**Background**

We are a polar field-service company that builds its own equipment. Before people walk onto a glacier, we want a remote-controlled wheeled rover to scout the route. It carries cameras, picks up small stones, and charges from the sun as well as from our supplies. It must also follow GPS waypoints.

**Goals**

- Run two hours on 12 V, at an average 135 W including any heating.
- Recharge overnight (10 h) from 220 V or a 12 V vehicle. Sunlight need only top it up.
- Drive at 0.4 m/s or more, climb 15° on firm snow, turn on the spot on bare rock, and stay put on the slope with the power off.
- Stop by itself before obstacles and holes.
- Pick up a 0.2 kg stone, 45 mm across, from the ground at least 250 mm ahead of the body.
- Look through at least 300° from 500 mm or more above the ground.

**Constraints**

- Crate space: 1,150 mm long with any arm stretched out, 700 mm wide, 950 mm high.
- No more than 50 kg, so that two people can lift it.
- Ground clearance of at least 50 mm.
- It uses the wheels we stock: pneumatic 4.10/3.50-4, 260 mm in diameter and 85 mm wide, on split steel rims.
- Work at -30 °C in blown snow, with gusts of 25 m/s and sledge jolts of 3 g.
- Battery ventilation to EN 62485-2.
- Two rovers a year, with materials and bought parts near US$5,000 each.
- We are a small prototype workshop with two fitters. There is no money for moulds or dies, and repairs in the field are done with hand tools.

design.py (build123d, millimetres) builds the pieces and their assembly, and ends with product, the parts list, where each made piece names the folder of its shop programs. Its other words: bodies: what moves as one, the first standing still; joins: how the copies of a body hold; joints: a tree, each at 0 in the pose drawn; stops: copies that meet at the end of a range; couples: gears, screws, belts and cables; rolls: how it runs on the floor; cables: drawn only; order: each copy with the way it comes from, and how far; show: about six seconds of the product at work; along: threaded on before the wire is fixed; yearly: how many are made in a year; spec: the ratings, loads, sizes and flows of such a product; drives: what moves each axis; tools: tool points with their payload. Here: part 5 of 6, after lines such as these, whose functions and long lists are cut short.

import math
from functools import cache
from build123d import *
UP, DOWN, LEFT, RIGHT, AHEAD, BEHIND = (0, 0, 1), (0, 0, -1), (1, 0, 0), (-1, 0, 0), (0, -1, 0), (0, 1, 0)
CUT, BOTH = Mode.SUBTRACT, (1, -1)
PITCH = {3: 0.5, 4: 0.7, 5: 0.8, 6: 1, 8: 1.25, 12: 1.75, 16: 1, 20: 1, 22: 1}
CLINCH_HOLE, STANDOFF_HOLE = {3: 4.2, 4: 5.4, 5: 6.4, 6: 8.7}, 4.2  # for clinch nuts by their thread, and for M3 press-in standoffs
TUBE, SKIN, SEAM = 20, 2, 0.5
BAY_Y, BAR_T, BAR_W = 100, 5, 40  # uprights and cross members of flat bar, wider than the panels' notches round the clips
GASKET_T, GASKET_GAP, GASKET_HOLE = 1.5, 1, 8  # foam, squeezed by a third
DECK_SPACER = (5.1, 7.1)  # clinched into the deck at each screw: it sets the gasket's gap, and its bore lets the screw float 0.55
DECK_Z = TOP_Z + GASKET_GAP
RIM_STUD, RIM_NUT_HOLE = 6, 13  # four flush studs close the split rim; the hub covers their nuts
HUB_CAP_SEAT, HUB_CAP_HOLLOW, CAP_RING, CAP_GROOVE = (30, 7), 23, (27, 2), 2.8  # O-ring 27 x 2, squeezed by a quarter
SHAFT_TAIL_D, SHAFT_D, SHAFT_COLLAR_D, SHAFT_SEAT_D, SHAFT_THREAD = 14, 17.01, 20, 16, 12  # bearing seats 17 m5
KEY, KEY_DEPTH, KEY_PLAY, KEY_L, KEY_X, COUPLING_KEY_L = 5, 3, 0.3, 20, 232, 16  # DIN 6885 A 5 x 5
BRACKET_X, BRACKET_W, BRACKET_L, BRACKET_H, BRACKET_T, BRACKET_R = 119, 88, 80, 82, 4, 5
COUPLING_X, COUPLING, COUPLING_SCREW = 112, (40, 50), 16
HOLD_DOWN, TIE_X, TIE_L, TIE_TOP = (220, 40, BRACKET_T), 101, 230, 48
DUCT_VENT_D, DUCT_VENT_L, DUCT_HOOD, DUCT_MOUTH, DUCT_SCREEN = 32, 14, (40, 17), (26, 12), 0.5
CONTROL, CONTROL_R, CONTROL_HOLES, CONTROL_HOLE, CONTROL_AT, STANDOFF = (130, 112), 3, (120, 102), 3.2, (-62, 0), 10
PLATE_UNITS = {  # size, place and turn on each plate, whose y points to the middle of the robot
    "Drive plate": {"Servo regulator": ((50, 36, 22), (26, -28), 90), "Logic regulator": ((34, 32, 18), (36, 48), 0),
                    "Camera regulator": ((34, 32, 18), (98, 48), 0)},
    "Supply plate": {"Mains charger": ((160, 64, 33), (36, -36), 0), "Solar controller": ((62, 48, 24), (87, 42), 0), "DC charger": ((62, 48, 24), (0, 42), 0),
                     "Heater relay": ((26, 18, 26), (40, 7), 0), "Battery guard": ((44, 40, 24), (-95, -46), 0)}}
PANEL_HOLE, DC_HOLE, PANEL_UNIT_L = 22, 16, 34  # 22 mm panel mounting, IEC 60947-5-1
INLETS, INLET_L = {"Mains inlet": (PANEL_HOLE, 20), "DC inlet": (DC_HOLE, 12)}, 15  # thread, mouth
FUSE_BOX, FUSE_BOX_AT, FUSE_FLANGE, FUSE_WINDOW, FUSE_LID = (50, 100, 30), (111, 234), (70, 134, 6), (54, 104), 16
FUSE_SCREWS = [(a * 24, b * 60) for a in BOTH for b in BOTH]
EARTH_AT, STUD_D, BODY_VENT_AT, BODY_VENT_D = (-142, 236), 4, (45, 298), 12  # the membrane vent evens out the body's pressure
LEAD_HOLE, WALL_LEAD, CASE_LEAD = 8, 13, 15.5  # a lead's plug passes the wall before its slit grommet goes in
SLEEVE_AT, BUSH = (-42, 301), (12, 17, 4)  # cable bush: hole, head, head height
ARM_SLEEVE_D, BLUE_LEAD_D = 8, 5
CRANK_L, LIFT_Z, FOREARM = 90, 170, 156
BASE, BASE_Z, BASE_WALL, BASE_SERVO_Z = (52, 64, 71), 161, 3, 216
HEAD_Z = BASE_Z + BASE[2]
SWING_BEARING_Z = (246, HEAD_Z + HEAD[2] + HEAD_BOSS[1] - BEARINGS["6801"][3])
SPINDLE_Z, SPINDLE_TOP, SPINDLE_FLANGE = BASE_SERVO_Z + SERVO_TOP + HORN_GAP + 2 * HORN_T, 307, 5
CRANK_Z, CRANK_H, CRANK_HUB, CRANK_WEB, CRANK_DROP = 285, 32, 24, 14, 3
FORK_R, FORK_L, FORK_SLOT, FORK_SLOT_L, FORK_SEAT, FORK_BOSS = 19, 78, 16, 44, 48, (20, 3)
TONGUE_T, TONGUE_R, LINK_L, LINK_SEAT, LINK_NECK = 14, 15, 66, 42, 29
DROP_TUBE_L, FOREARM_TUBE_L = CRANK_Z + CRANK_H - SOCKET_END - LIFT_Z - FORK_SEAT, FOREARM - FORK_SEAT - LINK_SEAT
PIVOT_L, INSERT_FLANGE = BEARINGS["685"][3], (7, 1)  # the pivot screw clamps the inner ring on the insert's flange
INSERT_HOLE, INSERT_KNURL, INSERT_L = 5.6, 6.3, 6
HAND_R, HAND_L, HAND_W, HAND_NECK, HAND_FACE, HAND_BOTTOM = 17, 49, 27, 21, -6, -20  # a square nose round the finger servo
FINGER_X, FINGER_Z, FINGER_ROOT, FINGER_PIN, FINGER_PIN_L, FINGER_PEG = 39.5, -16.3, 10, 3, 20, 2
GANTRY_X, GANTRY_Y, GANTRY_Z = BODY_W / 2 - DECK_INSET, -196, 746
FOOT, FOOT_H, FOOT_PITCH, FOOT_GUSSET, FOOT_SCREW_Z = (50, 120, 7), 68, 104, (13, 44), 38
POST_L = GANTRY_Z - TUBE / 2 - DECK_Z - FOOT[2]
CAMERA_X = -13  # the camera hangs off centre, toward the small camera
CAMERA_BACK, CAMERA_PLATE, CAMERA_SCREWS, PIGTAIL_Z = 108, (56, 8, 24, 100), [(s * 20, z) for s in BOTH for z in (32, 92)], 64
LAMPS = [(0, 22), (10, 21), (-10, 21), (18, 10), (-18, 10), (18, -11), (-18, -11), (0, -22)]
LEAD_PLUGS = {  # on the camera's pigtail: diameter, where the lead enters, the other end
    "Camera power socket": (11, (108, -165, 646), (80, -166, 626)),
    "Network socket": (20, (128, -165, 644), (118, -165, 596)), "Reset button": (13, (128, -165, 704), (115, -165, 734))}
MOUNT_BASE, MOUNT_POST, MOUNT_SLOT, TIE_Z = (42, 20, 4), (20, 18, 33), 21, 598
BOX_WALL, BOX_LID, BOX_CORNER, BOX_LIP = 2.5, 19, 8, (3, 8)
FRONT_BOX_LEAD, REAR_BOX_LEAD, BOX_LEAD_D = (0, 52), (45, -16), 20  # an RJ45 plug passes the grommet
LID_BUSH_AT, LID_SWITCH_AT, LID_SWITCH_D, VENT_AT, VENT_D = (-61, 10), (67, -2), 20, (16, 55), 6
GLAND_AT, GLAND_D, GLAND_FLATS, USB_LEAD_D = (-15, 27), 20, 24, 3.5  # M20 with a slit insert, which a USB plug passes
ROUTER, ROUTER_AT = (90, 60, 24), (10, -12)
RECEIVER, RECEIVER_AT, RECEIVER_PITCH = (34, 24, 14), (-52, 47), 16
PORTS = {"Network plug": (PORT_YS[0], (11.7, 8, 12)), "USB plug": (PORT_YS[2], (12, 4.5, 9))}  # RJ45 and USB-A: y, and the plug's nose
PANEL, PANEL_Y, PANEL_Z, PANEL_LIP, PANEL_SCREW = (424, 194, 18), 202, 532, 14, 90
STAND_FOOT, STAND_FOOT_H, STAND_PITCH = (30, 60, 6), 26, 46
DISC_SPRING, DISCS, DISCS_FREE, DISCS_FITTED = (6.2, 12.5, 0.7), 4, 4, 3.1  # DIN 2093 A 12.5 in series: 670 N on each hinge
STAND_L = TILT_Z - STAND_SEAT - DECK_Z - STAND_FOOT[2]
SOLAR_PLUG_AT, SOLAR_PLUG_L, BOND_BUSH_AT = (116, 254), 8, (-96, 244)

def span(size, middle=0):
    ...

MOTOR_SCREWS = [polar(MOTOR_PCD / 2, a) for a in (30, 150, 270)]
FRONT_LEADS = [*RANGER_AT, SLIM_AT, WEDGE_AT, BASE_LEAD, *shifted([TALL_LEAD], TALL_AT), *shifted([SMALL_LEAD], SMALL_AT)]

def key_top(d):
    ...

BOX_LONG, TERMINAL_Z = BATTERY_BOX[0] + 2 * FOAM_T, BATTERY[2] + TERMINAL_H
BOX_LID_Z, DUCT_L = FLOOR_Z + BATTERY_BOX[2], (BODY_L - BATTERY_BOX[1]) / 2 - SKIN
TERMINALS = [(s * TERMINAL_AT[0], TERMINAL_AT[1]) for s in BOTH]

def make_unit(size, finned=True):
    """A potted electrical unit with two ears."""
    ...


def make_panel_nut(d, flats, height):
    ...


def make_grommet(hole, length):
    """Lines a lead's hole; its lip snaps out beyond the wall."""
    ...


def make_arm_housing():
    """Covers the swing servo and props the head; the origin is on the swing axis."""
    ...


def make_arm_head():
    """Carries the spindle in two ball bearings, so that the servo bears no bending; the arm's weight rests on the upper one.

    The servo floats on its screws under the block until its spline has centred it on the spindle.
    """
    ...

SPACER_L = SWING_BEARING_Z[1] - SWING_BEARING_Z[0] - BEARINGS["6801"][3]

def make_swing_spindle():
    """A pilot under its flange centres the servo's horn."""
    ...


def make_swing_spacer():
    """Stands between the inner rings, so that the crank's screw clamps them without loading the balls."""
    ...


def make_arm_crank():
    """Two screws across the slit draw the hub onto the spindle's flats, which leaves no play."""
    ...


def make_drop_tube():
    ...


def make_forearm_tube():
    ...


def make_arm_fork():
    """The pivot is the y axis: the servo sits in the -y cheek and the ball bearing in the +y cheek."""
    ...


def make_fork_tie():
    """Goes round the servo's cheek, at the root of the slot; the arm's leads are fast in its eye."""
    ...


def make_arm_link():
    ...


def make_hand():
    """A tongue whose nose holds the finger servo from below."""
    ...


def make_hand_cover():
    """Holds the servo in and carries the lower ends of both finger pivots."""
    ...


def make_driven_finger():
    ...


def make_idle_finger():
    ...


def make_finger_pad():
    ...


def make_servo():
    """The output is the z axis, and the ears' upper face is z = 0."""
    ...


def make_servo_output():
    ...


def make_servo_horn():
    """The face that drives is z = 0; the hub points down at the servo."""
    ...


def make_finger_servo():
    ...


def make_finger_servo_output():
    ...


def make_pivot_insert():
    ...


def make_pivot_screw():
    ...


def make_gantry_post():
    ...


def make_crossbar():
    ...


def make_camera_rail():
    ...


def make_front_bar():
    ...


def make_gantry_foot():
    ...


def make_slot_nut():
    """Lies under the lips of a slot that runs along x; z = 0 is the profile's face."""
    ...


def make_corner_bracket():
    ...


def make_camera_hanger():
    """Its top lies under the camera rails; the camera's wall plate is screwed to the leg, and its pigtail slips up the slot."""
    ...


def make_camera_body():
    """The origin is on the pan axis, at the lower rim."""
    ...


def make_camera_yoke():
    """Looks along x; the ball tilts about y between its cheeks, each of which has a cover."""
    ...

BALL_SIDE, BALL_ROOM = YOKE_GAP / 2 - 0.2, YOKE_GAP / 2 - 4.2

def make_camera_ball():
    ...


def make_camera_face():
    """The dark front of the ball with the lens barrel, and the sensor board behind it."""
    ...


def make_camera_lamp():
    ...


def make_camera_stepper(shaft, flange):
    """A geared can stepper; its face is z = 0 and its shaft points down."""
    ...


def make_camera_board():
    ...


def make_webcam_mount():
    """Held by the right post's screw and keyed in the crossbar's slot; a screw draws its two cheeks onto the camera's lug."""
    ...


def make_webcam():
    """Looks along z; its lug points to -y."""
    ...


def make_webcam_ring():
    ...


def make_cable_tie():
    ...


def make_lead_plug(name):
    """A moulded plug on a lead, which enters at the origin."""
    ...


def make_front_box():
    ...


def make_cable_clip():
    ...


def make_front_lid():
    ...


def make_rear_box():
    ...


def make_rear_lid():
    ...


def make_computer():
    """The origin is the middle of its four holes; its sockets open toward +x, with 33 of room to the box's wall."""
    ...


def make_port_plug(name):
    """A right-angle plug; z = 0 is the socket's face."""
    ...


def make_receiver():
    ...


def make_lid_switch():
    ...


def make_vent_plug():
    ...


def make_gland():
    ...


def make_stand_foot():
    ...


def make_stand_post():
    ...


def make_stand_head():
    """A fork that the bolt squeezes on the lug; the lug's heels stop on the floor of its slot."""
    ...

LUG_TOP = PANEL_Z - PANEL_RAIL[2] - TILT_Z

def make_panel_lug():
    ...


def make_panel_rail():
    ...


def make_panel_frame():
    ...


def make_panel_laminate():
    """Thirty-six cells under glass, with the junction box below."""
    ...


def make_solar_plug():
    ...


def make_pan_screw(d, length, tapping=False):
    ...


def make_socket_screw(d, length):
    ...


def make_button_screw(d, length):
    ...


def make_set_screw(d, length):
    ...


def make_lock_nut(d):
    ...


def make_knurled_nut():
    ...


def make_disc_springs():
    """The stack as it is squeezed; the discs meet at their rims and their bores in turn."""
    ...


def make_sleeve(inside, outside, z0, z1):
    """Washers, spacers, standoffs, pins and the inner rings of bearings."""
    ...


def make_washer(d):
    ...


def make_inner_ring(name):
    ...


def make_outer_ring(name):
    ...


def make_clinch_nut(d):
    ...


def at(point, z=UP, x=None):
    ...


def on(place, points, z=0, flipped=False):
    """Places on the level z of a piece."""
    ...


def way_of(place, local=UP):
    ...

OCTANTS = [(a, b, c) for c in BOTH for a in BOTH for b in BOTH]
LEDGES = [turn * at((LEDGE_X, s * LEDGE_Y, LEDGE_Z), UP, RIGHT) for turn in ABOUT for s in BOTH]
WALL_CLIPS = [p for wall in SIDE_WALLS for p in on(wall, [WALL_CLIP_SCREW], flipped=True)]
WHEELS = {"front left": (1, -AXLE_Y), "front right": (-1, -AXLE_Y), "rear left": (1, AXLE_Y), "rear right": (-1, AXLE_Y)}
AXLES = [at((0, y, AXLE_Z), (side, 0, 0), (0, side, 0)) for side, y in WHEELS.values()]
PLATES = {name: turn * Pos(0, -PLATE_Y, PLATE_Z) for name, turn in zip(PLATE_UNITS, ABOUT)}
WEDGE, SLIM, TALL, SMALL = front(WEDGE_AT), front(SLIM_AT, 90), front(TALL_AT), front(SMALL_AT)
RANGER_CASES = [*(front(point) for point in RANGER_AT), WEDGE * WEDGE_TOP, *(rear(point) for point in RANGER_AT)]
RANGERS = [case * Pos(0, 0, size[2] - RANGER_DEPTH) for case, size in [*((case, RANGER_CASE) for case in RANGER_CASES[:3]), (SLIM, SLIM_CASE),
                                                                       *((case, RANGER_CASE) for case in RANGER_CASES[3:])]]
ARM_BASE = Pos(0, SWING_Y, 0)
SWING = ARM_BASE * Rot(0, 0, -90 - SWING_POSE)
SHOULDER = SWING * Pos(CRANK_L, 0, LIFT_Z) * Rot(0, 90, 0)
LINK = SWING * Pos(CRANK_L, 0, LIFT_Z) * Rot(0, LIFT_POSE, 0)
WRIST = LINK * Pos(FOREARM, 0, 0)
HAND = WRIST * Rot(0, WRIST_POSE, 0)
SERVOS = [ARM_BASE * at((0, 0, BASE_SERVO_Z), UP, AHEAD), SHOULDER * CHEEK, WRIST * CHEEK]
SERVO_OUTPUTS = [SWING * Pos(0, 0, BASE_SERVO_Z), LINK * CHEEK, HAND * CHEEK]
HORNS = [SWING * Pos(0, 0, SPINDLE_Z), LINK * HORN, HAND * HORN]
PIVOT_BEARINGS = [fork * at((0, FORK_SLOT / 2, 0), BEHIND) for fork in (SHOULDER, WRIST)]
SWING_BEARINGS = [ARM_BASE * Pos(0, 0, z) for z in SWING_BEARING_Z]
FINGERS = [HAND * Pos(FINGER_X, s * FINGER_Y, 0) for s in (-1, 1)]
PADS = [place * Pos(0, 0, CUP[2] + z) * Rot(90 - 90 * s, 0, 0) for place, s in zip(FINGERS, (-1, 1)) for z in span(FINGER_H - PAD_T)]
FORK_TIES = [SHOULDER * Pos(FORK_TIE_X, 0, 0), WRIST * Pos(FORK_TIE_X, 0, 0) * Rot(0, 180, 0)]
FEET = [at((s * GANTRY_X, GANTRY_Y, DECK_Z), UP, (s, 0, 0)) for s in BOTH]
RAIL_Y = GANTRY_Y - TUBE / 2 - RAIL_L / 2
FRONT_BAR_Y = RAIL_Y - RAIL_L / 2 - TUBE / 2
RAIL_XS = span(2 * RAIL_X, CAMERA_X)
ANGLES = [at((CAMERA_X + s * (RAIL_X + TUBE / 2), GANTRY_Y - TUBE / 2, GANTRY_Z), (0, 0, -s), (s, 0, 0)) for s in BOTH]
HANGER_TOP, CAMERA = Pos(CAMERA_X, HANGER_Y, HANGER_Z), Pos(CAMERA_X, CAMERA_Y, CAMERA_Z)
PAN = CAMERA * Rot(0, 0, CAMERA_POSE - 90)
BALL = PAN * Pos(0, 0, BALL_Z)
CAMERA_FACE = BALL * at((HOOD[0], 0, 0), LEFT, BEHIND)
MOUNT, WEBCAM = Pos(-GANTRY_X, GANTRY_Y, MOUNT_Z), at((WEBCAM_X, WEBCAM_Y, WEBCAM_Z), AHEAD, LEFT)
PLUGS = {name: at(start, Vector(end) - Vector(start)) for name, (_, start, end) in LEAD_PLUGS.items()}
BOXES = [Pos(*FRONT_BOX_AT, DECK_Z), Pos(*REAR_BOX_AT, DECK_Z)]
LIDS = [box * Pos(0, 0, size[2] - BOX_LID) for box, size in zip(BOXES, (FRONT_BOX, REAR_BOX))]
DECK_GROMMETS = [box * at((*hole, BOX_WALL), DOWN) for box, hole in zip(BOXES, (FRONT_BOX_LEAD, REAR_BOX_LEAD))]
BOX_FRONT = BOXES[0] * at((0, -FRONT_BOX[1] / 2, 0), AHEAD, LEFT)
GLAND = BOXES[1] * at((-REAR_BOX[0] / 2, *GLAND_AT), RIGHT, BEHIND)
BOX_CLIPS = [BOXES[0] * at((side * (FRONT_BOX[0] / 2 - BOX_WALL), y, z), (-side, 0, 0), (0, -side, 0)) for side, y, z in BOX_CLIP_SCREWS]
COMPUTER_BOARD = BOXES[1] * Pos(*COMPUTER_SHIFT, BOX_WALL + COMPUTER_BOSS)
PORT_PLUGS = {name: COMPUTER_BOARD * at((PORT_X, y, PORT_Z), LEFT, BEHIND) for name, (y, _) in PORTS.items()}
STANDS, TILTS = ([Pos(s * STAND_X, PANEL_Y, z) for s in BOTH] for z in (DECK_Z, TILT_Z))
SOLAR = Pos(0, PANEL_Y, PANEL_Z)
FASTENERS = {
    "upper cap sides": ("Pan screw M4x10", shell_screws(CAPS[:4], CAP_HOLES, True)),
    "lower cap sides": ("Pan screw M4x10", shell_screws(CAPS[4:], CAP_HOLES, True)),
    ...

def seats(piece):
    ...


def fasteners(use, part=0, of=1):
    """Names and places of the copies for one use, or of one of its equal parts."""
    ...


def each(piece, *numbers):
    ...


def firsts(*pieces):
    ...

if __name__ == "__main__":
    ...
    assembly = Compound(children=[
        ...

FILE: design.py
        *[place * make_grommet(BOX_LEAD_D, SKIN + BOX_WALL) for place in DECK_GROMMETS],  # Large deck grommet

        ARM_BASE * Pos(0, 0, BASE_Z) * make_arm_housing(),  # Arm housing-1
        ARM_BASE * Pos(0, 0, HEAD_Z) * make_arm_head(),  # Arm head-1
        *[place * make_outer_ring("6801") for place in SWING_BEARINGS],  # Swing bearing outer ring
        *[place * make_inner_ring("6801") for place in SWING_BEARINGS],  # Swing bearing inner ring
        SWING * Pos(0, 0, SPINDLE_Z) * make_swing_spindle(),  # Swing spindle-1
        SWING * Pos(0, 0, SWING_BEARING_Z[1] - SPACER_L) * make_swing_spacer(),  # Swing spacer-1
        SWING * Pos(0, 0, CRANK_Z) * make_arm_crank(),  # Arm crank-1
        SWING * Pos(CRANK_L, 0, LIFT_Z + FORK_SEAT + DROP_TUBE_L / 2) * make_drop_tube(),  # Drop tube-1
        *[place * make_arm_fork() for place in (SHOULDER, WRIST)],  # Arm fork
        *[place * make_fork_tie() for place in FORK_TIES],  # Fork tie
        *[place * make_outer_ring("685") for place in PIVOT_BEARINGS],  # Pivot bearing outer ring
        *[place * make_inner_ring("685") for place in PIVOT_BEARINGS],  # Pivot bearing inner ring
        *[place * make_servo() for place in SERVOS],  # Servo
        *[place * make_servo_output() for place in SERVO_OUTPUTS],  # Servo output
        *[place * make_servo_horn() for place in HORNS],  # Servo horn
        LINK * make_arm_link(),  # Arm link-1
        LINK * at((LINK_SEAT + FOREARM_TUBE_L / 2, 0, 0), LEFT, UP) * make_forearm_tube(),  # Forearm tube-1
        HAND * make_hand(),  # Hand-1
        HAND * make_hand_cover(),  # Hand cover-1
        FINGERS[0] * Pos(0, 0, HAND_FACE) * make_finger_servo(),  # Finger servo-1
        FINGERS[0] * Pos(0, 0, HAND_FACE) * make_finger_servo_output(),  # Finger servo output-1
        FINGERS[0] * Pos(0, 0, FINGER_Z) * make_driven_finger(),  # Driven finger-1
        FINGERS[1] * Pos(0, 0, FINGER_Z) * make_idle_finger(),  # Idle finger-1
        *[place * make_finger_pad() for place in PADS],  # Finger pad
        FINGERS[1] * Pos(0, 0, FINGER_Z - FINGER_PEG) * make_sleeve(0, FINGER_PIN, 0, FINGER_PIN_L),  # Finger pin-1

        *[place * make_gantry_foot() for place in FEET],  # Gantry foot
        *[place * Pos(0, 0, FOOT[2] + POST_L / 2) * make_gantry_post() for place in FEET],  # Gantry post
        at((0, GANTRY_Y, GANTRY_Z), LEFT, BEHIND) * make_crossbar(),  # Crossbar-1
        *[at((x, RAIL_Y, GANTRY_Z), AHEAD, LEFT) * make_camera_rail() for x in RAIL_XS],  # Camera rail
        at((CAMERA_X, FRONT_BAR_Y, GANTRY_Z), LEFT, BEHIND) * make_front_bar(),  # Front bar-1
        *[place * make_corner_bracket() for place in ANGLES],  # Corner bracket
        HANGER_TOP * make_camera_hanger(),  # Camera hanger-1
        CAMERA * make_camera_body(),  # Camera body-1
        CAMERA * Pos(0, 0, 10) * make_camera_stepper(7, True),  # Pan stepper-1
        CAMERA * Pos(0, 0, 36) * make_camera_board(),  # Camera main board-1
        PAN * make_camera_yoke(),  # Camera yoke-1
        BALL * make_camera_ball(),  # Camera ball-1
        BALL * at((0, BALL_ROOM, 0), AHEAD) * make_camera_stepper(0, False),  # Tilt stepper-1
        CAMERA_FACE * make_camera_face(),  # Camera face-1
        *[place * make_camera_lamp() for place in on(CAMERA_FACE, LAMPS)],  # Camera lamp
        PLUGS["Camera power socket"] * make_lead_plug("Camera power socket"),  # Camera power socket-1
        PLUGS["Network socket"] * make_lead_plug("Network socket"),  # Network socket-1
        PLUGS["Reset button"] * make_lead_plug("Reset button"),  # Reset button-1
        MOUNT * make_webcam_mount(),  # Webcam mount-1
        WEBCAM * make_webcam(),  # Webcam-1
        WEBCAM * make_webcam_ring(),  # Webcam ring-1
        Pos(-GANTRY_X, GANTRY_Y, TIE_Z) * make_cable_tie(),  # Cable tie-1

        BOXES[0] * make_front_box(),  # Front box-1
        LIDS[0] * make_front_lid(),  # Front lid-1
        BOXES[0] * Pos(*ROUTER_AT, BOX_WALL) * make_unit(ROUTER, False),  # Router-1
        BOX_FRONT * Pos(*RECEIVER_AT, -BOX_WALL) * make_receiver(),  # Radio receiver-1
        BOX_FRONT * Pos(*VENT_AT) * make_vent_plug(),  # Vent plug-1
        *[place * make_cable_clip() for place in BOX_CLIPS + WALL_CLIPS],  # Cable clip
        LIDS[0] * Pos(*LID_SWITCH_AT, BOX_LID) * make_lid_switch(),  # Camera switch-1
        BOXES[1] * make_rear_box(),  # Rear box-1
        LIDS[1] * make_rear_lid(),  # Rear lid-1
        COMPUTER_BOARD * make_computer(),  # Computer-1
        PORT_PLUGS["Network plug"] * make_port_plug("Network plug"),  # Network plug-1
        PORT_PLUGS["USB plug"] * make_port_plug("USB plug"),  # USB plug-1
        GLAND * make_gland(),  # Cable gland-1

        *[place * make_stand_foot() for place in STANDS],  # Stand foot
        *[place * Pos(0, 0, STAND_FOOT[2] + STAND_L / 2) * make_stand_post() for place in STANDS],  # Stand post
        *[place * make_stand_head() for place in TILTS],  # Stand head
        *[place * make_panel_lug() for place in TILTS],  # Panel lug

        *[place * Pos(0, 0, LUG_TOP) * make_panel_rail() for place in TILTS],  # Panel rail
        SOLAR * make_panel_frame(),  # Panel frame-1
        SOLAR * make_panel_laminate(),  # Panel laminate-1
        Pos(*SOLAR_PLUG_AT, DECK_Z) * make_solar_plug(),  # Solar connector-1

        *[place * make_pan_screw(3, 6) for place in seats("Pan screw M3x6")],  # Pan screw M3x6
        *[place * make_pan_screw(3, 10) for place in seats("Pan screw M3x10")],  # Pan screw M3x10
        *[place * make_pan_screw(4, 8) for place in seats("Pan screw M4x8")],  # Pan screw M4x8
        *[place * make_pan_screw(4, 10) for place in seats("Pan screw M4x10")],  # Pan screw M4x10
        *[place * make_pan_screw(4, 16) for place in seats("Pan screw M4x16")],  # Pan screw M4x16
        *[place * make_button_screw(4, 6) for place in seats("Button screw M4x6")],  # Button screw M4x6
        *[place * make_button_screw(4, 8) for place in seats("Button screw M4x8")],  # Button screw M4x8
        *[place * make_button_screw(4, 12) for place in seats("Button screw M4x12")],  # Button screw M4x12
        *[place * make_button_screw(4, 14) for place in seats("Button screw M4x14")],  # Button screw M4x14
        *[place * make_button_screw(4, 16) for place in seats("Button screw M4x16")],  # Button screw M4x16
        *[place * make_button_screw(5, 8) for place in seats("Button screw M5x8")],  # Button screw M5x8
        *[place * make_button_screw(5, 10) for place in seats("Button screw M5x10")],  # Button screw M5x10
        *[place * make_button_screw(5, 35) for place in seats("Button screw M5x35")],  # Button screw M5x35
        *[place * make_socket_screw(3, 6) for place in seats("Socket screw M3x6")],  # Socket screw M3x6
        *[place * make_socket_screw(3, 12) for place in seats("Socket screw M3x12")],  # Socket screw M3x12
        *[place * make_socket_screw(4, 12) for place in seats("Socket screw M4x12")],  # Socket screw M4x12
        *[place * make_socket_screw(4, 16) for place in seats("Socket screw M4x16")],  # Socket screw M4x16
        *[place * make_socket_screw(4, 25) for place in seats("Socket screw M4x25")],  # Socket screw M4x25
        *[place * make_socket_screw(5, 10) for place in seats("Socket screw M5x10")],  # Socket screw M5x10
        *[place * make_socket_screw(5, 16) for place in seats("Socket screw M5x16")],  # Socket screw M5x16
        *[place * make_socket_screw(5, 35) for place in seats("Socket screw M5x35")],  # Socket screw M5x35
        *[place * make_socket_screw(6, 12) for place in seats("Socket screw M6x12")],  # Socket screw M6x12
        *[place * make_socket_screw(6, 16) for place in seats("Socket screw M6x16")],  # Socket screw M6x16
        *[place * make_socket_screw(6, 55) for place in seats("Socket screw M6x55")],  # Socket screw M6x55
        *[place * make_socket_screw(8, 12) for place in seats("Socket screw M8x12")],  # Socket screw M8x12
        *[place * make_set_screw(5, 10) for place in seats("Set screw M5x10")],  # Set screw M5x10
        *[place * make_pan_screw(2.2, 6.5, True) for place in seats("Tapping screw 2.2x6.5")],  # Tapping screw 2.2x6.5
        *[place * make_pan_screw(2.2, 9.5, True) for place in seats("Tapping screw 2.2x9.5")],  # Tapping screw 2.2x9.5
        *[place * make_pan_screw(3.5, 13, True) for place in seats("Tapping screw 3.5x13")],  # Tapping screw 3.5x13
        *[place * make_pan_screw(2.9, 9.5, True) for place in seats("Black tapping screw 2.9x9.5")],  # Black tapping screw 2.9x9.5
        *[place * make_pan_screw(2.9, 13, True) for place in seats("Black tapping screw 2.9x13")],  # Black tapping screw 2.9x13
        *[place * make_pan_screw(2.9, 16, True) for place in seats("Black tapping screw 2.9x16")],  # Black tapping screw 2.9x16
        *[place * make_pan_screw(2.9, 19, True) for place in seats("Black tapping screw 2.9x19")],  # Black tapping screw 2.9x19
        *[place * make_pivot_screw() for place in seats("Pivot screw")],  # Pivot screw
        *[place * make_pivot_insert() for place in seats("Pivot insert")],  # Pivot insert
        *[place * make_lock_nut(3) for place in seats("Lock nut M3")],  # Lock nut M3
        *[place * make_lock_nut(4) for place in seats("Lock nut M4")],  # Lock nut M4
        *[place * make_lock_nut(6) for place in seats("Lock nut M6")],  # Lock nut M6
        *[place * make_lock_nut(12) for place in seats("Lock nut M12")],  # Lock nut M12
        *[place * make_knurled_nut() for place in seats("Knurled nut M6")],  # Knurled nut M6
        *[place * make_disc_springs() for place in seats("Disc spring stack")],  # Disc spring stack
        *[place * make_washer(4) for place in seats("Washer M4")],  # Washer M4
        *[place * make_washer(6) for place in seats("Washer M6")],  # Washer M6
        *[place * make_washer(12) for place in seats("Washer M12")],  # Washer M12
        *[place * make_sleeve(*DECK_SPACER, -SKIN - GASKET_GAP, 0) for place in seats("Deck spacer")],  # Deck spacer
        *[place * make_clinch_nut(3) for place in seats("Clinch nut M3")],  # Clinch nut M3
        *[place * make_clinch_nut(4) for place in seats("Clinch nut M4")],  # Clinch nut M4
        *[place * make_clinch_nut(5) for place in seats("Clinch nut M5")],  # Clinch nut M5
        *[place * make_clinch_nut(6) for place in seats("Clinch nut M6")],  # Clinch nut M6
        *[place * make_sleeve(3, STANDOFF_HOLE, 0, STANDOFF) for place in seats("Standoff M3x10")],  # Standoff M3x10
        *[place * make_sleeve(0, STUD_D, 0, 12) for place in seats("Stud M4x12")],  # Stud M4x12
        *[place * make_sleeve(0, RIM_STUD, 0, 12) for place in seats("Stud M6x12")],  # Stud M6x12
        *[place * make_slot_nut() for place in seats("Slot nut")],  # Slot nut
        *[place * make_panel_nut(PANEL_HOLE, 27, 5) for place in seats("Panel nut")],  # Panel nut
        *[place * make_panel_nut(DC_HOLE, 20, 5) for place in seats("DC inlet nut")],  # DC inlet nut
        *[place * make_panel_nut(BODY_VENT_D, 15, 5) for place in seats("Body vent nut")],  # Body vent nut
        *[place * make_panel_nut(DUCT_VENT_D, 36, 5) for place in seats("Battery vent nut")],  # Battery vent nut
        *[place * make_panel_nut(BUSH[0], 15, 5) for place in seats("Connector nut")],  # Connector nut
        *[place * make_panel_nut(GLAND_D, GLAND_FLATS, 5) for place in seats("Gland nut")],  # Gland nut
        *[place * make_panel_nut(LID_SWITCH_D, 24, 5) for place in seats("Switch nut")],  # Switch nut
        *[place * make_panel_nut(VENT_D, 10, 5) for place in seats("Vent nut")],  # Vent nut
    ])


# Pieces

BARE, GREEN, NAVY, BLUE, WHITE, BLACK = "aluminium", "#62c41c plastic", "#10247e plastic", "#1262c8 plastic", "#eceef0 plastic", "black plastic"
SHEET, PROFILE, BAR, STAINLESS = "aluminium 5052-H32", "aluminium 6063-T6", "aluminium 6061-T6", "stainless steel 303"


def made(material, finish, *names):
    return {name: {"folder": name.lower().removeprefix("light ").replace(" ", "_").replace("-", "_"), "material": material, "finish": finish} for name in names}


def bought(what, finish, material, grams, threads=()):
    return {"bought": what, "finish": finish, "material": material, "grams": grams, **({"threads": list(threads)} if threads else {})}


def thread(d, start, end, male=False, pitch=None):
    return {"male": male, "d": d, "pitch": pitch or PITCH[d], "from": list(start), "to": list(end)}


def neck(d, length, pitch=None):
    return [thread(d, (0, 0, 0), (0, 0, -length), True, pitch)]


def panel_nut(d, pitch, grams):
    return bought(f"panel nut M{d} x {pitch}", BLACK, "PA6", grams, [thread(d, (0, 0, 0), (0, 0, 5), pitch=pitch)])


def tapped(d, points, z, depth):
    return [thread(d, (x, y, z), (x, y, z - depth)) for x, y in points]


def standard_screws():
    kinds = {"Pan screw": ("ISO7045", "zinc steel"), "Button screw": ("ISO7380", "blackened steel"), "Socket screw": ("ISO4762", "blackened steel"),
             "Set screw": ("ISO4026", "blackened steel"), "Tapping screw": ("TAPPING", "zinc steel"), "Black tapping screw": ("TAPPING", "blackened steel"),
             "Lock nut": ("ISO10511", "zinc steel"), "Washer": ("ISO7089", "zinc steel"), "Clinch nut": ("CLINCH", "zinc steel"),
             "Knurled nut": ("DIN466", "zinc steel"), "Standoff": ("STANDOFF", "zinc steel"), "Stud": ("STUD", "zinc steel")}
    names = {name: name.rpartition(" ") for name, _ in FASTENERS.values()}
    return {name: {"bought": f"{kinds[kind][0]} {size}", "finish": kinds[kind][1]} for name, (kind, _, size) in names.items() if kind in kinds}


GEARMOTOR = "self-locking worm gear motor 12 V 65 W, 81:1, 35 rpm, 8 N m, keyed shaft, thermal cut-out, two-channel Hall sensor, for -40 C"
WHEEL = "pneumatic wheel 4.10/3.50-4 with tube and split steel rim"
ARM_SERVO = "sealed steel-geared brushless servo 6 V 5 A, 40 x 20, 330:1, 60 kg cm, 25T spline"
FINGER_SERVO = "steel-geared micro servo 6 V 1.2 A, 23 x 12, 9 kg cm, 25T spline"
PTZ = "outdoor pan-tilt Wi-Fi camera 12 V 8 W with two geared steppers, microphone and night lamps"
USB_CAMERA, SOLAR_PANEL = "USB camera 5 V 1 W", "framed solar panel 18 V 10 W with junction box"
FUSE_BLOCK = "sealed bulkhead fuse box 32 V 100 A with a lid, IP67: 12 ways on three plus buses, and a minus bus"
MAINS_INLET = "keyed three-pole panel inlet 22 mm with leading earth pin and captive cap, 250 V 5 A, IP68"
DC_INLET = "keyed two-pole panel inlet 16 mm with captive cap, 12 V 10 A, IP68"
PANEL_THREAD = neck(PANEL_HOLE, 14)

PIECES = {
    **made(PROFILE, BARE, "Side rail", "End rail", "Corner post", "Upright", "Cross member", "Drop tube", "Forearm tube",
           "Gantry post", "Crossbar", "Camera rail", "Front bar", "Stand post"),
    **made(SHEET, BARE, "Floor", "Side wall", "Front wall", "Rear wall", "Backing plate", "Front deck", "Middle deck", "Rear deck",
           "Drive bracket", "Battery tray", "Battery hold-down", "Drive plate", "Supply plate", "Plate ledge", "Panel rail"),
    **made(BAR, BARE, "Bearing housing", "Wheel hub", "Hub cap", "Swing spacer"),
    **made(STAINLESS, "stainless steel", "Stub shaft", "Seal sleeve", "Swing spindle"),
    **made("PETG", NAVY, "Corner cap", "Edge clip", "Small case", "Small lid", "Cable saddle"),
    **made("PETG", BLUE, "Light corner cap", "Light edge clip", "Tall case", "Tall lid"),
    **made("PETG", "#1238a8 plastic", "Arm housing"),
    **made("PETG", GREEN, "Hatch cover", "Ranger case", "Slim case", "Ranger wedge", "Arm head", "Arm crank", "Arm fork", "Arm link", "Hand", "Hand cover",
           "Gantry foot", "Webcam mount", "Stand foot", "Stand head", "Panel lug"),
    **made("PA12", GREEN, "Driven finger", "Idle finger"),
    **made("PETG", WHITE, "Camera hanger"),
    **made("acrylic", "clear", "Ranger pane"),
    **made("acrylic", BLACK, "Slim pane"),  # a grade that passes infrared
    **made("rubber", GREEN, "Finger pad"),
    **made("foam", "black rubber", "Deck gasket", "Hatch gasket", "Battery pad", "Battery box front", "Battery box back", "Battery box end",
           "Battery box lid"),  # closed-cell EPDM
    **made("PVC", "grey plastic", "Battery duct"),
    **made("FR4", "green plastic", "Control board"),

    "Gearmotor": bought(GEARMOTOR, "dark grey paint", "steel", 1190, tapped(6, MOTOR_SCREWS, 0, 14)),
    "Motor shaft": bought(GEARMOTOR, "steel", "steel", 60),
    "Coupling": bought("jaw coupling D40 L50, keyed bores 14 and 14, 21 N m rated and 42 N m peak", BARE, BAR, 130,
                       [thread(5, (0, COUPLING[0] / 2, z), (0, key_top(SHAFT_TAIL_D), z)) for z in span(2 * COUPLING_SCREW)]),
    "Circlip": {**bought("circlip for bores DIN 472 35 x 1.5", "stainless steel", "stainless spring steel 301", 4), "flexible": True},
    "Shaft seal": bought("rotary lip seal 22 x 35 x 7, -40 C", "black rubber", "rubber NBR", 6),
    **{name: bought(f"parallel key DIN 6885 A 5 x 5 x {length}", "stainless steel", "stainless steel 304", grams)
       for name, length, grams in (("Key", KEY_L, 4), ("Coupling key", COUPLING_KEY_L, 3))},
    "Hub cap ring": {"bought": "ORING {}x{}".format(*CAP_RING)},
    "Tyre": bought(WHEEL, "black rubber", "rubber NR", 640),
    "Inner tube": bought(WHEEL, "black rubber", "rubber", 110),
    **{name: bought(WHEEL, "#c4c7ca paint", "steel DC01", 190) for name in ("Outer rim", "Inner rim")},
    **{f"{use} bearing {ring} ring": {"bought": f"BEARING {size}"}
       for use, size in (("Wheel", "6003"), ("Floating", "6903"), ("Swing", "6801"), ("Pivot", "685")) for ring in ("inner", "outer")},

    "Battery": bought("AGM lead-acid battery 12 V 18 Ah", "dark grey plastic", "ABS", 5100, tapped(5, TERMINALS, TERMINAL_Z, 11)),
    "Battery heater": bought("self-adhesive silicone heating mat 12 V 30 W with thermostat at 5 C and thermal fuse", "red rubber", "silicone", 40),
    "Battery vent": bought("hooded vent M32 x 1.5 with a socket for 25 mm tube", BLACK, "PA6", 16, neck(DUCT_VENT_D, DUCT_VENT_L, 1.5)),
    "Battery vent screen": bought("wire mesh disc 25 mm, 65 % open", "stainless steel", "stainless steel 304", 0.2),
    "Battery vent nut": panel_nut(DUCT_VENT_D, 1.5, 2),
    "Tie rod": {"bought": f"ROD M6x{TIE_L}"},
    "Terminal fuse": bought("sealed battery terminal fuse 32 V 50 A", "red plastic", "PA6-GF30", 20),
    "Terminal lug": bought("insulated ring lug M5 for 6 mm2", BLACK, "copper", 6),
    "Earth lug": bought("toothed ring lug M4 for 1.5 mm2", "#9cc028 plastic", "copper", 1),
    "Motor driver": bought("dual H-bridge motor driver 6-30 V, 2 x 20 A, current limit set to 14 A, on spacers", "#5a2a82 plastic", "FR4", 75),
    "Contactor": bought("sealed contactor 12 V coil 2 W, 100 A", BLACK, "PA6-GF30", 110),
    "Mains charger": bought("sealed class II AGM charger 220 V to 14.4 V 7 A, fused, with thermal cut-out, battery temperature probe and running signal",
                            BLACK, "PC V0", 480),
    "Heater relay": bought("sealed changeover relay 12 V coil 1 W, 20 A, with mounting ears", BLACK, "PA6-GF30", 30),
    "Battery guard": bought("solid-state low-voltage disconnect 12 V 20 A, opens after 30 s below 10.5 V, closes at 12.8 V, 1.5 mA, with trip input",
                            "blue plastic", "ABS", 60),
    "Solar controller": bought("solar charge controller 12 V 5 A with battery temperature probe", "blue plastic", "ABS", 90),
    "DC charger": bought("isolated DC-DC battery charger 12 V to 14.4 V 5 A with input fuse, battery temperature probe and running signal", BARE,
                         "aluminium A380", 120),
    "Logic regulator": bought("step-down regulator 12 V to 5 V 5 A", BARE, "aluminium A380", 40),
    "Servo regulator": bought("step-down regulator 12 V to 6 V 20 A", BARE, "aluminium A380", 70),
    "Camera regulator": bought("buck-boost regulator 12 V 2 A", BARE, "aluminium A380", 40),
    "Fuse block": bought(FUSE_BLOCK, BLACK, "PA6-GF30", 150, tapped(4, FUSE_SCREWS, 0, FUSE_FLANGE[2])),
    "Fuse lid": bought(FUSE_BLOCK, BLACK, "PC", 18),
    "Stop button": bought("latching emergency stop button 22 mm, normally closed, 24 V 3 A, IP65", "red plastic", "PA6", 45, PANEL_THREAD),
    "Main switch": bought("battery isolator switch 22 mm, 24 V 100 A, IP65", "red plastic", "PA6", 60, PANEL_THREAD),
    "Mains inlet": bought(MAINS_INLET, BLACK, "PA6 V0", 25, PANEL_THREAD),
    "Mains inlet cap": bought(MAINS_INLET, "black rubber", "rubber EPDM", 3),
    "DC inlet": bought(DC_INLET, "blue plastic", "PA6", 14, neck(DC_HOLE, 14)),
    "DC inlet cap": bought(DC_INLET, "black rubber", "rubber EPDM", 2),
    "Body vent": bought("membrane vent M12 x 1.5, IP68", BLACK, "PA6", 2, neck(BODY_VENT_D, 8, 1.5)),
    "Panel nut": panel_nut(PANEL_HOLE, 1, 2),
    "DC inlet nut": panel_nut(DC_HOLE, 1, 1),
    "Body vent nut": panel_nut(BODY_VENT_D, 1.5, 0.6),
    "Gland nut": panel_nut(GLAND_D, 1.5, 1),
    "Deck spacer": bought(f"self-clinching through-hole spacer, bore {DECK_SPACER[0]}, {SKIN + GASKET_GAP} long, for a {DECK_SPACER[1]} hole",
                          "zinc steel", "steel", 0.5),
    "Wall sealant": bought("neutral-cure silicone sealant from a cartridge, for -50 C", "#b8a26a rubber", "silicone", 8),

    "Ranger": bought("time-of-flight distance sensor board 44 x 12 with pulse output and rear socket, 5 V 30 mA, for -30 C", BLACK, "FR4", 4),
    "GPS module": bought("GPS receiver with compass and patch aerial, 5 V 50 mA", "blue plastic", "FR4", 18),
    "Air sensor": bought("temperature and pressure sensor board, 5 V 1 mA", "blue plastic", "FR4", 3),
    **{name: bought(f"slit push-in cable bush for a {lead} mm lead, hole {BUSH[0]} mm, wall {wall} mm", "black rubber", "rubber EPDM", 1)
       for name, lead, wall in (("Arm bush", ARM_SLEEVE_D, SKIN), ("Lid bush", BLUE_LEAD_D, BOX_WALL), ("Deck bush", BLUE_LEAD_D, SKIN))},
    **{name: bought(f"slit push-in open grommet for a {hole} mm hole", "black rubber", "rubber EPDM", grams)
       for name, hole, grams in (("Wall grommet", WALL_LEAD, 0.5), ("Large deck grommet", BOX_LEAD_D, 0.8))},
    "Rear grommet": bought(f"slit push-in open grommet for a {WALL_LEAD} mm hole in {SKIN} mm sheet", "black rubber", "rubber EPDM", 0.4),
    "Servo": bought(ARM_SERVO, BLACK, "PA6-GF30", 77),
    "Servo output": bought(ARM_SERVO, "steel", "steel", 3),
    "Servo horn": bought("round metal servo horn 20 mm, 25T", BARE, BAR, 3),
    "Finger servo": bought(FINGER_SERVO, BLACK, BAR, 19),
    "Finger servo output": bought(FINGER_SERVO, "steel", "steel", 1),
    "Finger pin": {"bought": f"ISO2338 {FINGER_PIN}x{FINGER_PIN_L}"},
    "Pivot screw": bought("shoulder screw 5 x 5, M4", "blackened steel", "steel", 4, [thread(4, (0, 0, -PIVOT_L), (0, 0, -PIVOT_L - 5.5), True)]),
    "Pivot insert": bought(f"flanged heat-set insert M4 x {INSERT_L}, knurl {INSERT_KNURL} for a {INSERT_HOLE} hole", "brass", "brass C360", 1,
                           tapped(4, [(0, 0)], INSERT_FLANGE[1], INSERT_FLANGE[1] + INSERT_L)),
    "Fork tie": bought("cable tie 2.5 mm with an eye", WHITE, "PA6", 0.5),

    "Slot nut": bought("T-slot nut M5 for slot 6", "zinc steel", "steel", 2, tapped(5, [(0, 0)], -0.6, 4.4)),
    "Corner bracket": bought("cast corner bracket 20 x 20 for slot 6", "grey paint", "aluminium A380", 5),
    "Camera body": bought(PTZ, WHITE, "ASA", 190, [thread(4, (x, CAMERA_BACK, z), (x, CAMERA_BACK - CAMERA_PLATE[1], z)) for x, z in CAMERA_SCREWS]),
    "Pan stepper": bought(PTZ, "steel", "steel", 32),
    "Camera main board": bought(PTZ, "green plastic", "FR4", 25),
    "Camera yoke": bought(PTZ, WHITE, "ASA", 70),
    "Camera ball": bought(PTZ, WHITE, "ASA", 55),
    "Tilt stepper": bought(PTZ, "steel", "steel", 32),
    "Camera face": bought(PTZ, BLACK, "PC", 30),
    "Camera lamp": bought(PTZ, "#d8dcd0 plastic", "PC", 0.3),
    "Camera power socket": bought("DC socket 5.5 x 2.1 on the camera's pigtail", WHITE, "PVC", 3),
    "Network socket": bought("RJ45 socket on the camera's pigtail", WHITE, "PVC", 10),
    "Reset button": bought("reset button on the camera's pigtail", WHITE, "PVC", 3),
    "Webcam": bought(USB_CAMERA, BLACK, "ABS", 45),
    "Webcam ring": bought(USB_CAMERA, "#c0182e plastic", "ABS", 2),
    "Cable tie": bought("cable tie 4.8 mm with an eye", WHITE, "PA6", 1),

    "Front box": bought("junction box base 200 x 150 x 100, IP65, drilled", WHITE, "ASA", 215),
    "Front lid": bought("junction box lid 200 x 150, drilled", WHITE, "ASA", 110),
    "Rear box": bought("junction box base 125 x 85 x 65, IP65, drilled", WHITE, "ASA", 85),
    "Rear lid": bought("junction box lid 125 x 85", WHITE, "ASA", 50),
    "Router": bought("wireless LAN router 5 V 3 W", "grey plastic", "ABS", 70),
    "Radio receiver": bought("radio control receiver 2.4 GHz, 5 V 30 mA", BLACK, "ABS", 10, tapped(3, [(x, 0) for x in span(RECEIVER_PITCH)], 0, 8)),
    "Vent plug": bought("membrane vent M6", "grey plastic", "PA6", 1, neck(VENT_D, 8)),
    "Vent nut": panel_nut(VENT_D, 1, 0.3),
    "Camera switch": bought("round rocker switch 20 mm, 12 V 6 A, IP65", BLACK, "PA6", 6, neck(LID_SWITCH_D, 8)),
    "Switch nut": panel_nut(LID_SWITCH_D, 1, 1),
    "Computer": bought("single-board computer 85 x 56, 5 V 3 A", "green plastic", "FR4", 55),
    "Network plug": bought("right-angle RJ45 plug on the patch lead", "blue plastic", "PVC", 4),
    "USB plug": bought("right-angle USB-A plug on the small camera's lead", BLACK, "PVC", 5),
    "Cable gland": bought("split cable gland M20 x 1.5 for a 3.5 mm lead with a moulded plug", BLACK, "PA6", 10, neck(GLAND_D, 8, 1.5)),
    "Cable clip": bought("P-clip for leads to 5 mm", WHITE, "PA6", 0.5),
    "Disc spring stack": bought(f"stack of {DISCS} disc springs DIN 2093 A 12.5 in series, {DISCS_FREE} mm free, 670 N at {DISCS_FITTED} mm", "stainless steel",
                                "stainless spring steel 301", 2),
    "Panel frame": bought(SOLAR_PANEL, BARE, PROFILE, 270),
    "Panel laminate": bought(SOLAR_PANEL, "#8d94a3 plastic", "glass", 720),
    "Solar connector": bought("two-pole bulkhead connector with sealing ring, 24 V 10 A, IP67", BLACK, "PA6", 10, neck(BUSH[0], SOLAR_PLUG_L, 1)),
    "Connector nut": panel_nut(BUSH[0], 1, 0.6),
    **standard_screws(),
}


# Order of assembly

def put(names, way=UP, travel=60):
    return {"put": [names] if isinstance(names, str) else list(names), "from": list(way), "travel": travel}


def group(name, steps):
    return {"group": name, "steps": steps}


def drive_in(use, part=0, of=1, travel=None, local=UP):
    """One step for each direction in which the fasteners of a use go in."""
    ways = {}
    for name, place in fasteners(use, part, of).items():
        ways.setdefault(way_of(place, local), []).append(name)
    size = FASTENERS[use][0].rpartition("x")[2]
    length = float(size) + 1 if size.replace(".", "").isdigit() else 16
    return [put(names, way, travel or length) for way, names in ways.items()]


def rings(use, n):
    return [f"{use} bearing outer ring-{n}", f"{use} bearing inner ring-{n}"]


CAP_NAMES = each("Corner cap", 1, 2) + each("Light corner cap", 1, 2) + each("Corner cap", 3, 4, 5, 6)
CLIP_NAMES = each("Edge clip", 1, 2) + each("Light edge clip", 1, 2) + each("Edge clip", 3, 4, 5, 6)


def caps(ks):
    return [put(CAP_NAMES[k], OCTANTS[k]) for k in ks]


def clips(ks):
    return [put(CLIP_NAMES[k], (OCTANTS[k][0], 0, OCTANTS[k][2])) for k in ks]


def inner_drive(k, out):
    n, inward = k + 1, (-out[0], 0, 0)
    return [group(f"drive {n}", [put(f"Drive bracket-{n}"), put([f"Gearmotor-{n}", f"Motor shaft-{n}"], inward),
                                 *({"put": [name], "path": [[20 * out[0], 0, 0], [0, math.copysign(BRACKET_L, (place.position - AXLES[k].position).Y), 0]]}
                                   for name, place in fasteners("motors", k, 4).items()),
                                 {"put": [f"Coupling-{n}"], "path": [[20.5 * out[0], 0, 0], [0, 0, 60]]}, *drive_in("couplings", 2 * k, 8)]),
            put(f"@drive {n}", UP, 300)]


def outer_drive(k, out):
    """The bearings are pressed on the shaft by their inner rings, on the bench; the cartridge then sets the loose bracket in line."""
    n, inward = k + 1, (-out[0], 0, 0)
    return [group(f"shaft {n}", [put(f"Stub shaft-{n}"), put(rings("Floating", n), inward, 35), put(rings("Wheel", n), out, 70),
                                 put(f"Coupling key-{n}", UP, 10)]),
            group(f"cartridge {n}", [put(f"Bearing housing-{n}"), put(f"@shaft {n}", out, 110), put(f"Circlip-{n}", out), put(f"Shaft seal-{n}", out),
                                     put(f"Seal sleeve-{n}", out)]),
            put(f"@cartridge {n}", out, 90), *drive_in("housing washers", k, 4), *drive_in("housings", k, 4), *drive_in("brackets", k, 4, 100),
            *drive_in("couplings", 2 * k + 1, 8), put(f"Key-{n}", UP, 10), put(f"Wheel hub-{n}", out), *drive_in("hub washers", k, 4, 25),
            *drive_in("hub nuts", k, 4, 25), group(f"cap {n}", [put(f"Hub cap-{n}"), put(f"Hub cap ring-{n}", inward, 10)]), put(f"@cap {n}", out, 10)]


def side_wall(k, out):
    return [group(f"side {k + 1}", [put(f"Side wall-{k + 1}"), *drive_in("housing nuts", k, 2), *drive_in("wall clips", k, 2),
                                    put(f"Cable clip-{len(BOX_CLIPS) + k + 1}", (-out[0], 0, 0), 15), *drive_in("wall clip nuts", k, 2)]),
            put(f"@side {k + 1}", out)]


def ledge_steps(k):
    """A ledge takes its saddle on the bench, and goes in once the drive under it is tight."""
    n, inward = k + 1, [45 * v for v in way_of(LEDGES[k], LEFT)]
    return [group(f"ledge {n}", [put(f"Plate ledge-{n}"), *drive_in("ledge nuts", k, 4), *drive_in("plate nuts", k, 4), put(f"Cable saddle-{n}", DOWN),
                                 *drive_in("saddles", k, 4)]),
            {"put": [f"@ledge {n}"], "path": [inward, [0, 0, 130]]}, *drive_in("ledges", k, 4)]


def plate_steps(k, name):
    return [put(f"{name}-1"), *drive_in("driver nuts", k, 2), *drive_in(f"{name} nuts"), put(f"Motor driver-{k + 1}"), *drive_in("drivers", k, 2),
            put(firsts(*PLATE_UNITS[name])), *drive_in(f"{name} units")]


def wheel_pieces(n):
    return [f"{piece}-{n}" for piece in ("Tyre", "Inner tube", "Outer rim", "Inner rim")]


def arm_joint(k, fork, tongue, name):
    """Bearing, tongue, servo and pivot go into a fork; k is 0 at the shoulder and 1 at the wrist."""
    toward_servo = way_of(fork, AHEAD)
    return [put(f"Arm fork-{k + 1}"), put(rings("Pivot", k + 1), toward_servo, 40), put(f"@{name}", way_of(tongue, LEFT)),
            put([f"Servo-{k + 2}", f"Servo output-{k + 2}"], toward_servo, 20), *drive_in("servos", k + 1, 3, 30), *drive_in("pivots", k, 2, 22),
            {"put": [f"Fork tie-{k + 1}"], "in_place": "tied"}]


def tongue_fittings(k, tongue):
    return [*drive_in("inserts", k, 2), put(f"Servo horn-{k + 2}", way_of(tongue, AHEAD), 10), *drive_in("horns", k, 2)]


def ranger_unit(k, case, pane, place):
    return group(f"ranger {k + 1}", [put(case), put(pane, way_of(place), 10), put(f"Ranger-{k + 1}", way_of(place, DOWN), 30), *drive_in("rangers", k, len(RANGERS))])


WALL_GROMMETS, REAR_GROMMETS = each("Wall grommet", *range(1, len(FRONT_LEADS) + 1)), each("Rear grommet", 1, 2)
DECKS = ("Front", "Middle", "Rear")
OUTWARD = [(side, 0, 0) for side, _ in WHEELS.values()]
UNDER_HAND = way_of(HAND, DOWN)
FOAM_WALLS = [*firsts("Battery box front", "Battery box back"), *each("Battery box end", 1, 2)]
CAMERA_FIXED = firsts("Camera body", "Pan stepper", "Camera main board", *LEAD_PLUGS)
CAMERA_TILTING = firsts("Camera ball", "Tilt stepper", "Camera face") + each("Camera lamp", *range(1, len(LAMPS) + 1))

# Floor, walls, caps, clips and all that is screwed onto walls and deck are bedded in silicone; only the side walls' beads are drawn
ORDER = [
    put("Side rail-4"), *caps((4, 5)), put(each("End rail", 3, 4)), put("Side rail-3", RIGHT), *caps((6, 7)), put(each("Corner post", 1, 2, 3, 4)),
    *drive_in("lower cap sides"), *drive_in("lower cap soles"),
    group("floor", [put("Floor-1"), *drive_in("bracket nuts"), *drive_in("tray nuts"), *drive_in("tie nuts")]), put("@floor", UP, 300), *drive_in("floor"),
    *clips(range(4, 8)), *drive_in("lower clip sides"), *drive_in("lower clip soles"), put(each("Upright", 1, 2, 3, 4)), *drive_in("upright feet"),
    *[step for k, out in enumerate(OUTWARD) for step in inner_drive(k, out)],
    put("Battery tray-1", UP, 300), *drive_in("tray"), put("Battery pad-1", UP, 300), put(each("Tie rod", 1, 2), UP, 300),
    *(put(name, UP, 300) for name in FOAM_WALLS),
    put(each("Side rail", 1, 2)), put(each("End rail", 1, 2)), *caps(range(4)), *drive_in("upper cap sides"), *drive_in("upper cap tops"),
    *clips(range(4)), *drive_in("upper clip sides"), *drive_in("upper clip tops"), *drive_in("upright tops"),

    *[step for k, out in enumerate((LEFT, RIGHT)) for step in side_wall(k, out)],
    group("backing", [put("Backing plate-1"), *drive_in("backing nuts"), *drive_in("arm nuts")]),
    group("front", [put("Front wall-1"), put("@backing", BEHIND), *drive_in("backing plate"), put("Arm bush-1", AHEAD, 10)]),
    put("@front", AHEAD), {"put": WALL_GROMMETS, "path": [[0, 45, 0], [0, 0, 260]]},
    group("rear", [put("Rear wall-1"), *drive_in("rear case nuts"),
                   *drive_in("rear studs", local=DOWN), put(firsts("Earth lug", "Contactor"), AHEAD), *drive_in("earth"),
                   *drive_in("contactor", travel=50), put(firsts("Fuse block", "Fuse lid"), AHEAD), *drive_in("fuse block"),
                   put(firsts("Stop button", "Main switch", "Body vent") + each("Battery vent", 2), BEHIND),
                   *(put(firsts(name, f"{name} cap"), BEHIND) for name in INLETS), *drive_in("panel nuts", travel=40), *drive_in("DC inlet", travel=40),
                   *drive_in("body vent"), *drive_in("battery vents", 1, 2), *(put(each(name, 2), AHEAD, 20) for name in ("Battery vent screen", "Battery duct"))]),
    put("@rear", BEHIND, DUCT_L + 30), {"put": REAR_GROMMETS, "path": [[0, -50, 0], [0, 0, 260]]},
    *drive_in("side walls"), *drive_in("end walls"), *drive_in("wall corners"), {"put": each("Wall sealant", 1, 2), "in_place": "poured"},
    *[step for k, out in enumerate(OUTWARD) for step in outer_drive(k, out)], *[step for k in range(len(LEDGES)) for step in ledge_steps(k)],
    # The front duct goes in from outside, through its nut, and comes out the same way when the drive below it has to be lifted out
    group("inlet duct", [put("Battery vent-1"), *(put(each(name, 1), BEHIND, 20) for name in ("Battery vent screen", "Battery duct"))]),
    {"put": firsts("Battery vent nut"), "path": [[0, 45, 0], [0, 0, 260]]}, put("@inlet duct", AHEAD, DUCT_L + 30),
    group("heated battery", [put("Battery-1"), put("Battery heater-1", AHEAD, 20)]), put("@heated battery", UP, 300), put("Battery-2", UP, 300),
    put("Battery hold-down-1", UP, 130), *drive_in("hold-down", travel=50), put(each("Terminal lug", 1, 2), UP, 130), put(each("Terminal fuse", 1, 2), UP, 130),
    *drive_in("terminals"), put("Battery box lid-1", UP, 100), *drive_in("battery lid", local=DOWN),
    *({"put": [f"Cross member-{k + 1}"], "path": [[0, -BAR_W * s, 0], [0, 0, 60]]} for k, s in enumerate(BOTH)), *drive_in("cross members"),
    group("drive electronics", [*plate_steps(0, "Drive plate"), *drive_in("standoffs", local=DOWN), put("Control board-1"), *drive_in("control board")]),
    group("supply", plate_steps(1, "Supply plate")), put("@drive electronics", UP, 90), put("@supply", UP, 90), *drive_in("plates", travel=70),

    *[ranger_unit(k, f"Ranger case-{k + 1}", f"Ranger pane-{k + 1}", place) for k, place in enumerate(RANGER_CASES[:3])],
    ranger_unit(3, "Slim case-1", "Slim pane-1", SLIM),
    *[ranger_unit(k + 1, f"Ranger case-{k + 1}", f"Ranger pane-{k + 1}", RANGER_CASES[k]) for k in (3, 4)],
    group("ground ranger", [put("Ranger wedge-1"), put("@ranger 3", way_of(RANGER_CASES[2])), *drive_in("ground ranger")]),
    group("GPS", [put("Tall case-1"), put("GPS module-1", AHEAD), put("Tall lid-1", AHEAD), *drive_in("tall lid")]),
    group("air", [put("Small case-1"), put("Air sensor-1", AHEAD), *drive_in("air sensor"), put("Small lid-1", AHEAD), *drive_in("small lid")]),
    *[put(f"@{name}", AHEAD) for name in ("ranger 1", "ranger 2", "ranger 4", "ground ranger", "GPS", "air")], *drive_in("cases"),
    *[put(f"@ranger {n}", BEHIND) for n in (5, 6)], *drive_in("rear cases"),

    group("hand", [put("Hand-1"), *tongue_fittings(1, HAND), put(firsts("Finger servo", "Finger servo output"), UNDER_HAND, 35),
                   put("Finger pin-1", UNDER_HAND, 25), put("Driven finger-1", UNDER_HAND, 20), put("Idle finger-1", UNDER_HAND, 20),
                   put("Hand cover-1", UNDER_HAND, 20), *drive_in("hand cover", travel=22),
                   put(each("Finger pad", 1, 3), UNDER_HAND, 10), put(each("Finger pad", 2, 4), way_of(HAND), 10)]),
    group("wrist", arm_joint(1, WRIST, HAND, "hand")),
    group("link", [put("Arm link-1"), *tongue_fittings(0, LINK), put("Forearm tube-1", way_of(LINK, LEFT), 30), *drive_in("sockets", 1, 2)]),
    group("forearm", [*arm_joint(0, SHOULDER, LINK, "link"), put("Drop tube-1", UP, 40), *drive_in("forks", 0, 2), put("@wrist", way_of(LINK, LEFT), 40),
                      *drive_in("forks", 1, 2)]),
    group("spindle", [put("Swing spindle-1"), put("Servo horn-1", DOWN, 10), *drive_in("swing horn")]),
    group("arm head", [put("Arm head-1"), put(rings("Swing", 1), DOWN, 40), put("Swing spacer-1", UP, 40), put(rings("Swing", 2), UP, 10),
                       put("@spindle", DOWN, 100), put(firsts("Servo", "Servo output"), DOWN, 20), *drive_in("servos", 0, 3, 30)]),
    group("arm base", [put("Arm housing-1"), put("@arm head"), *drive_in("arm head", travel=50)]),
    put("@arm base", AHEAD, 80), *drive_in("arm base"), put("Arm crank-1", UP, 30), *drive_in("crank washers", travel=8), *drive_in("crank", travel=20),
    *drive_in("crank clamp"), *drive_in("crank nuts", travel=10), put("@forearm", DOWN, 32), *drive_in("sockets", 0, 2),

    *(group(f"{deck} deck", [put(f"{deck} deck-1"), *drive_in(f"deck nuts {k + 1}"), *drive_in(f"spacers {k + 1}")]) for k, deck in enumerate(DECKS[:2])),
    group("Rear deck", [put("Rear deck-1"), *drive_in("deck nuts 3"), *drive_in("spacers 3"), put(firsts("Solar connector", "Deck bush")),
                        *drive_in("solar connector")]),
    put("Deck gasket-1"), *(put(f"@{deck} deck") for deck in DECKS), *drive_in("deck"),
    put("Hatch gasket-1"), put("Hatch cover-1"), *drive_in("hatch"),
    group("front box", [put("Front box-1"), put("Radio receiver-1", UP, 60), *drive_in("receiver"), put("Vent plug-1", AHEAD, 10), *drive_in("box vent"),
                        *drive_in("box clips"), *(put(f"Cable clip-{k + 1}", way_of(clip), 15) for k, clip in enumerate(BOX_CLIPS)),
                        *drive_in("box clip nuts")]),
    put("@front box"), put("Rear box-1"), *drive_in("boxes"), put(each("Large deck grommet", 1, 2), UP, 100), put("Router-1", UP, 100), *drive_in("router"),
    put("Computer-1", UP, 70), *drive_in("computer"), put("Cable gland-1", RIGHT, 10), *drive_in("gland", travel=7),
    {"put": firsts(*PORTS), "path": [[13, 0, 0], [0, 0, 60]]},
    group("front lid", [put("Front lid-1"), put(firsts("Lid bush", "Camera switch"), UP, 25), *drive_in("camera switch")]),
    put("@front lid"), put("Rear lid-1"), *drive_in("lids", travel=30),

    put(each("Gantry foot", 1, 2)), *drive_in("feet"),
    *[step for k in range(2) for step in (group(f"post {k + 1}", [put(f"Gantry post-{k + 1}"), *drive_in("post nuts", k, 2, 45, RIGHT)]),
                                          put(f"@post {k + 1}", UP, 70))],
    *drive_in("post feet"), {"put": ["Cable tie-1"], "in_place": "tied"},
    group("gantry top", [put("Crossbar-1"), *drive_in("crossbar nuts", travel=135, local=LEFT), put(each("Camera rail", 1, 2), AHEAD), *drive_in("rail roots"),
                         *[put(name, AHEAD, 80) for name, _ in sorted(fasteners("rail nuts").items(), key=lambda item: -item[1].position.Y)],
                         put(each("Corner bracket", 1, 2)), *drive_in("angles"), put("Front bar-1", AHEAD), *drive_in("front bar"),
                         put("Camera hanger-1", DOWN), *drive_in("hanger")]),
    put("@gantry top"), put("Webcam mount-1"), *drive_in("post tops"), put(firsts("Webcam", "Webcam ring")), *drive_in("webcam"),
    put(CAMERA_FIXED + ["Camera yoke-1"] + CAMERA_TILTING, DOWN, 50), *drive_in("camera"),

    put(each("Stand foot", 1, 2)), *drive_in("stand feet"), put(each("Stand post", 1, 2)), *drive_in("stand posts"), put(each("Stand head", 1, 2)),
    *drive_in("stand heads"),
    group("solar panel", [put(firsts("Panel frame", "Panel laminate")),
                          *({"put": [name], "path": [[0, math.copysign(PANEL_LIP, PANEL_Y - place.position.Y), 0], [0, 0, -20]]}
                            for name, place in fasteners("frame nuts").items()),
                          put(each("Panel rail", 1, 2), DOWN), *drive_in("panel"), put(each("Panel lug", 1, 2), DOWN), *drive_in("lugs")]),
    put("@solar panel"), *drive_in("tilt washers"), *drive_in("tilt bolts"), *drive_in("tilt springs"), *drive_in("tilt nuts"),
    put("Earth lug-2", DOWN, 10), *drive_in("bond"),
    *[step for k, out in enumerate(OUTWARD) for step in (
        group(f"wheel {k + 1}", [put(wheel_pieces(k + 1)), *drive_in("rim studs", k, 4, local=DOWN), *drive_in("rim nuts", k, 4)]),
        put(f"@wheel {k + 1}", out, 80), *drive_in("wheels", k, 4))],
]


# Bodies and joints

def wheel_body(k):
    n = k + 1
    pieces = ("Stub shaft", "Seal sleeve", "Motor shaft", "Coupling", "Coupling key", "Key", "Wheel hub", "Hub cap", "Hub cap ring",
              "Wheel bearing inner ring", "Floating bearing inner ring")
    return [*(f"{piece}-{n}" for piece in pieces), *wheel_pieces(n),
            *(name for use in ("couplings", "hub washers", "hub nuts", "rim studs", "rim nuts", "wheels") for name in fasteners(use, k, 4))]


def tongue_body(k):
    return [f"Servo output-{k + 2}", f"Servo horn-{k + 2}", f"Pivot bearing inner ring-{k + 1}",
            *(name for use in ("horns", "inserts", "pivots") for name in fasteners(use, k, 2))]


def fork_body(k):
    return [f"Arm fork-{k + 1}", f"Fork tie-{k + 1}", f"Servo-{k + 2}", f"Pivot bearing outer ring-{k + 1}", *fasteners("servos", k + 1, 3),
            *fasteners("forks", k, 2), *fasteners("sockets", k, 2)]


def hinge(name, parent, child, place, local, limits=None, **more):
    return {"name": name, "type": "hinge", "on": parent, "moves": child, "at": list(place.position), "axis": list(way_of(place, local)),
            **({"range": limits} if limits else {}), **more}


def drive(joint, by, rated, peak, speed):
    return {"joint": joint, "by": by, "rated": rated, "peak": peak, "speed": speed, "brake": False}


SWING_RANGE, LIFT_RANGE, WRIST_RANGE, PAN_RANGE = 60, 45, 60, 175  # either side of straight ahead
GRIP_RANGE = (-19, 19)  # from 54 mm between the pads' tips to shut
GEARMOTORS = [[f"Gearmotor-{n}", f"Motor shaft-{n}"] for n in range(1, len(WHEELS) + 1)]

CLINCHED = {"housing nuts": each("Side wall", 1, 2), "rear studs": ["Rear wall-1"], "rear case nuts": ["Rear wall-1"],
            "rim studs": each("Outer rim", 1, 2, 3, 4),
            **dict.fromkeys(("bracket nuts", "tray nuts", "tie nuts"), ["Floor-1"]), **dict.fromkeys(("backing nuts", "arm nuts"), ["Backing plate-1"]),
            **dict.fromkeys(("ledge nuts", "plate nuts"), each("Plate ledge", 1, 2, 3, 4)),
            "standoffs": ["Drive plate-1"], "driver nuts": firsts(*PLATES), **{f"{name} nuts": firsts(name) for name in PLATES},
            **{f"{use} {k + 1}": [f"{deck} deck-1"] for use in ("deck nuts", "spacers") for k, deck in enumerate(DECKS)}}
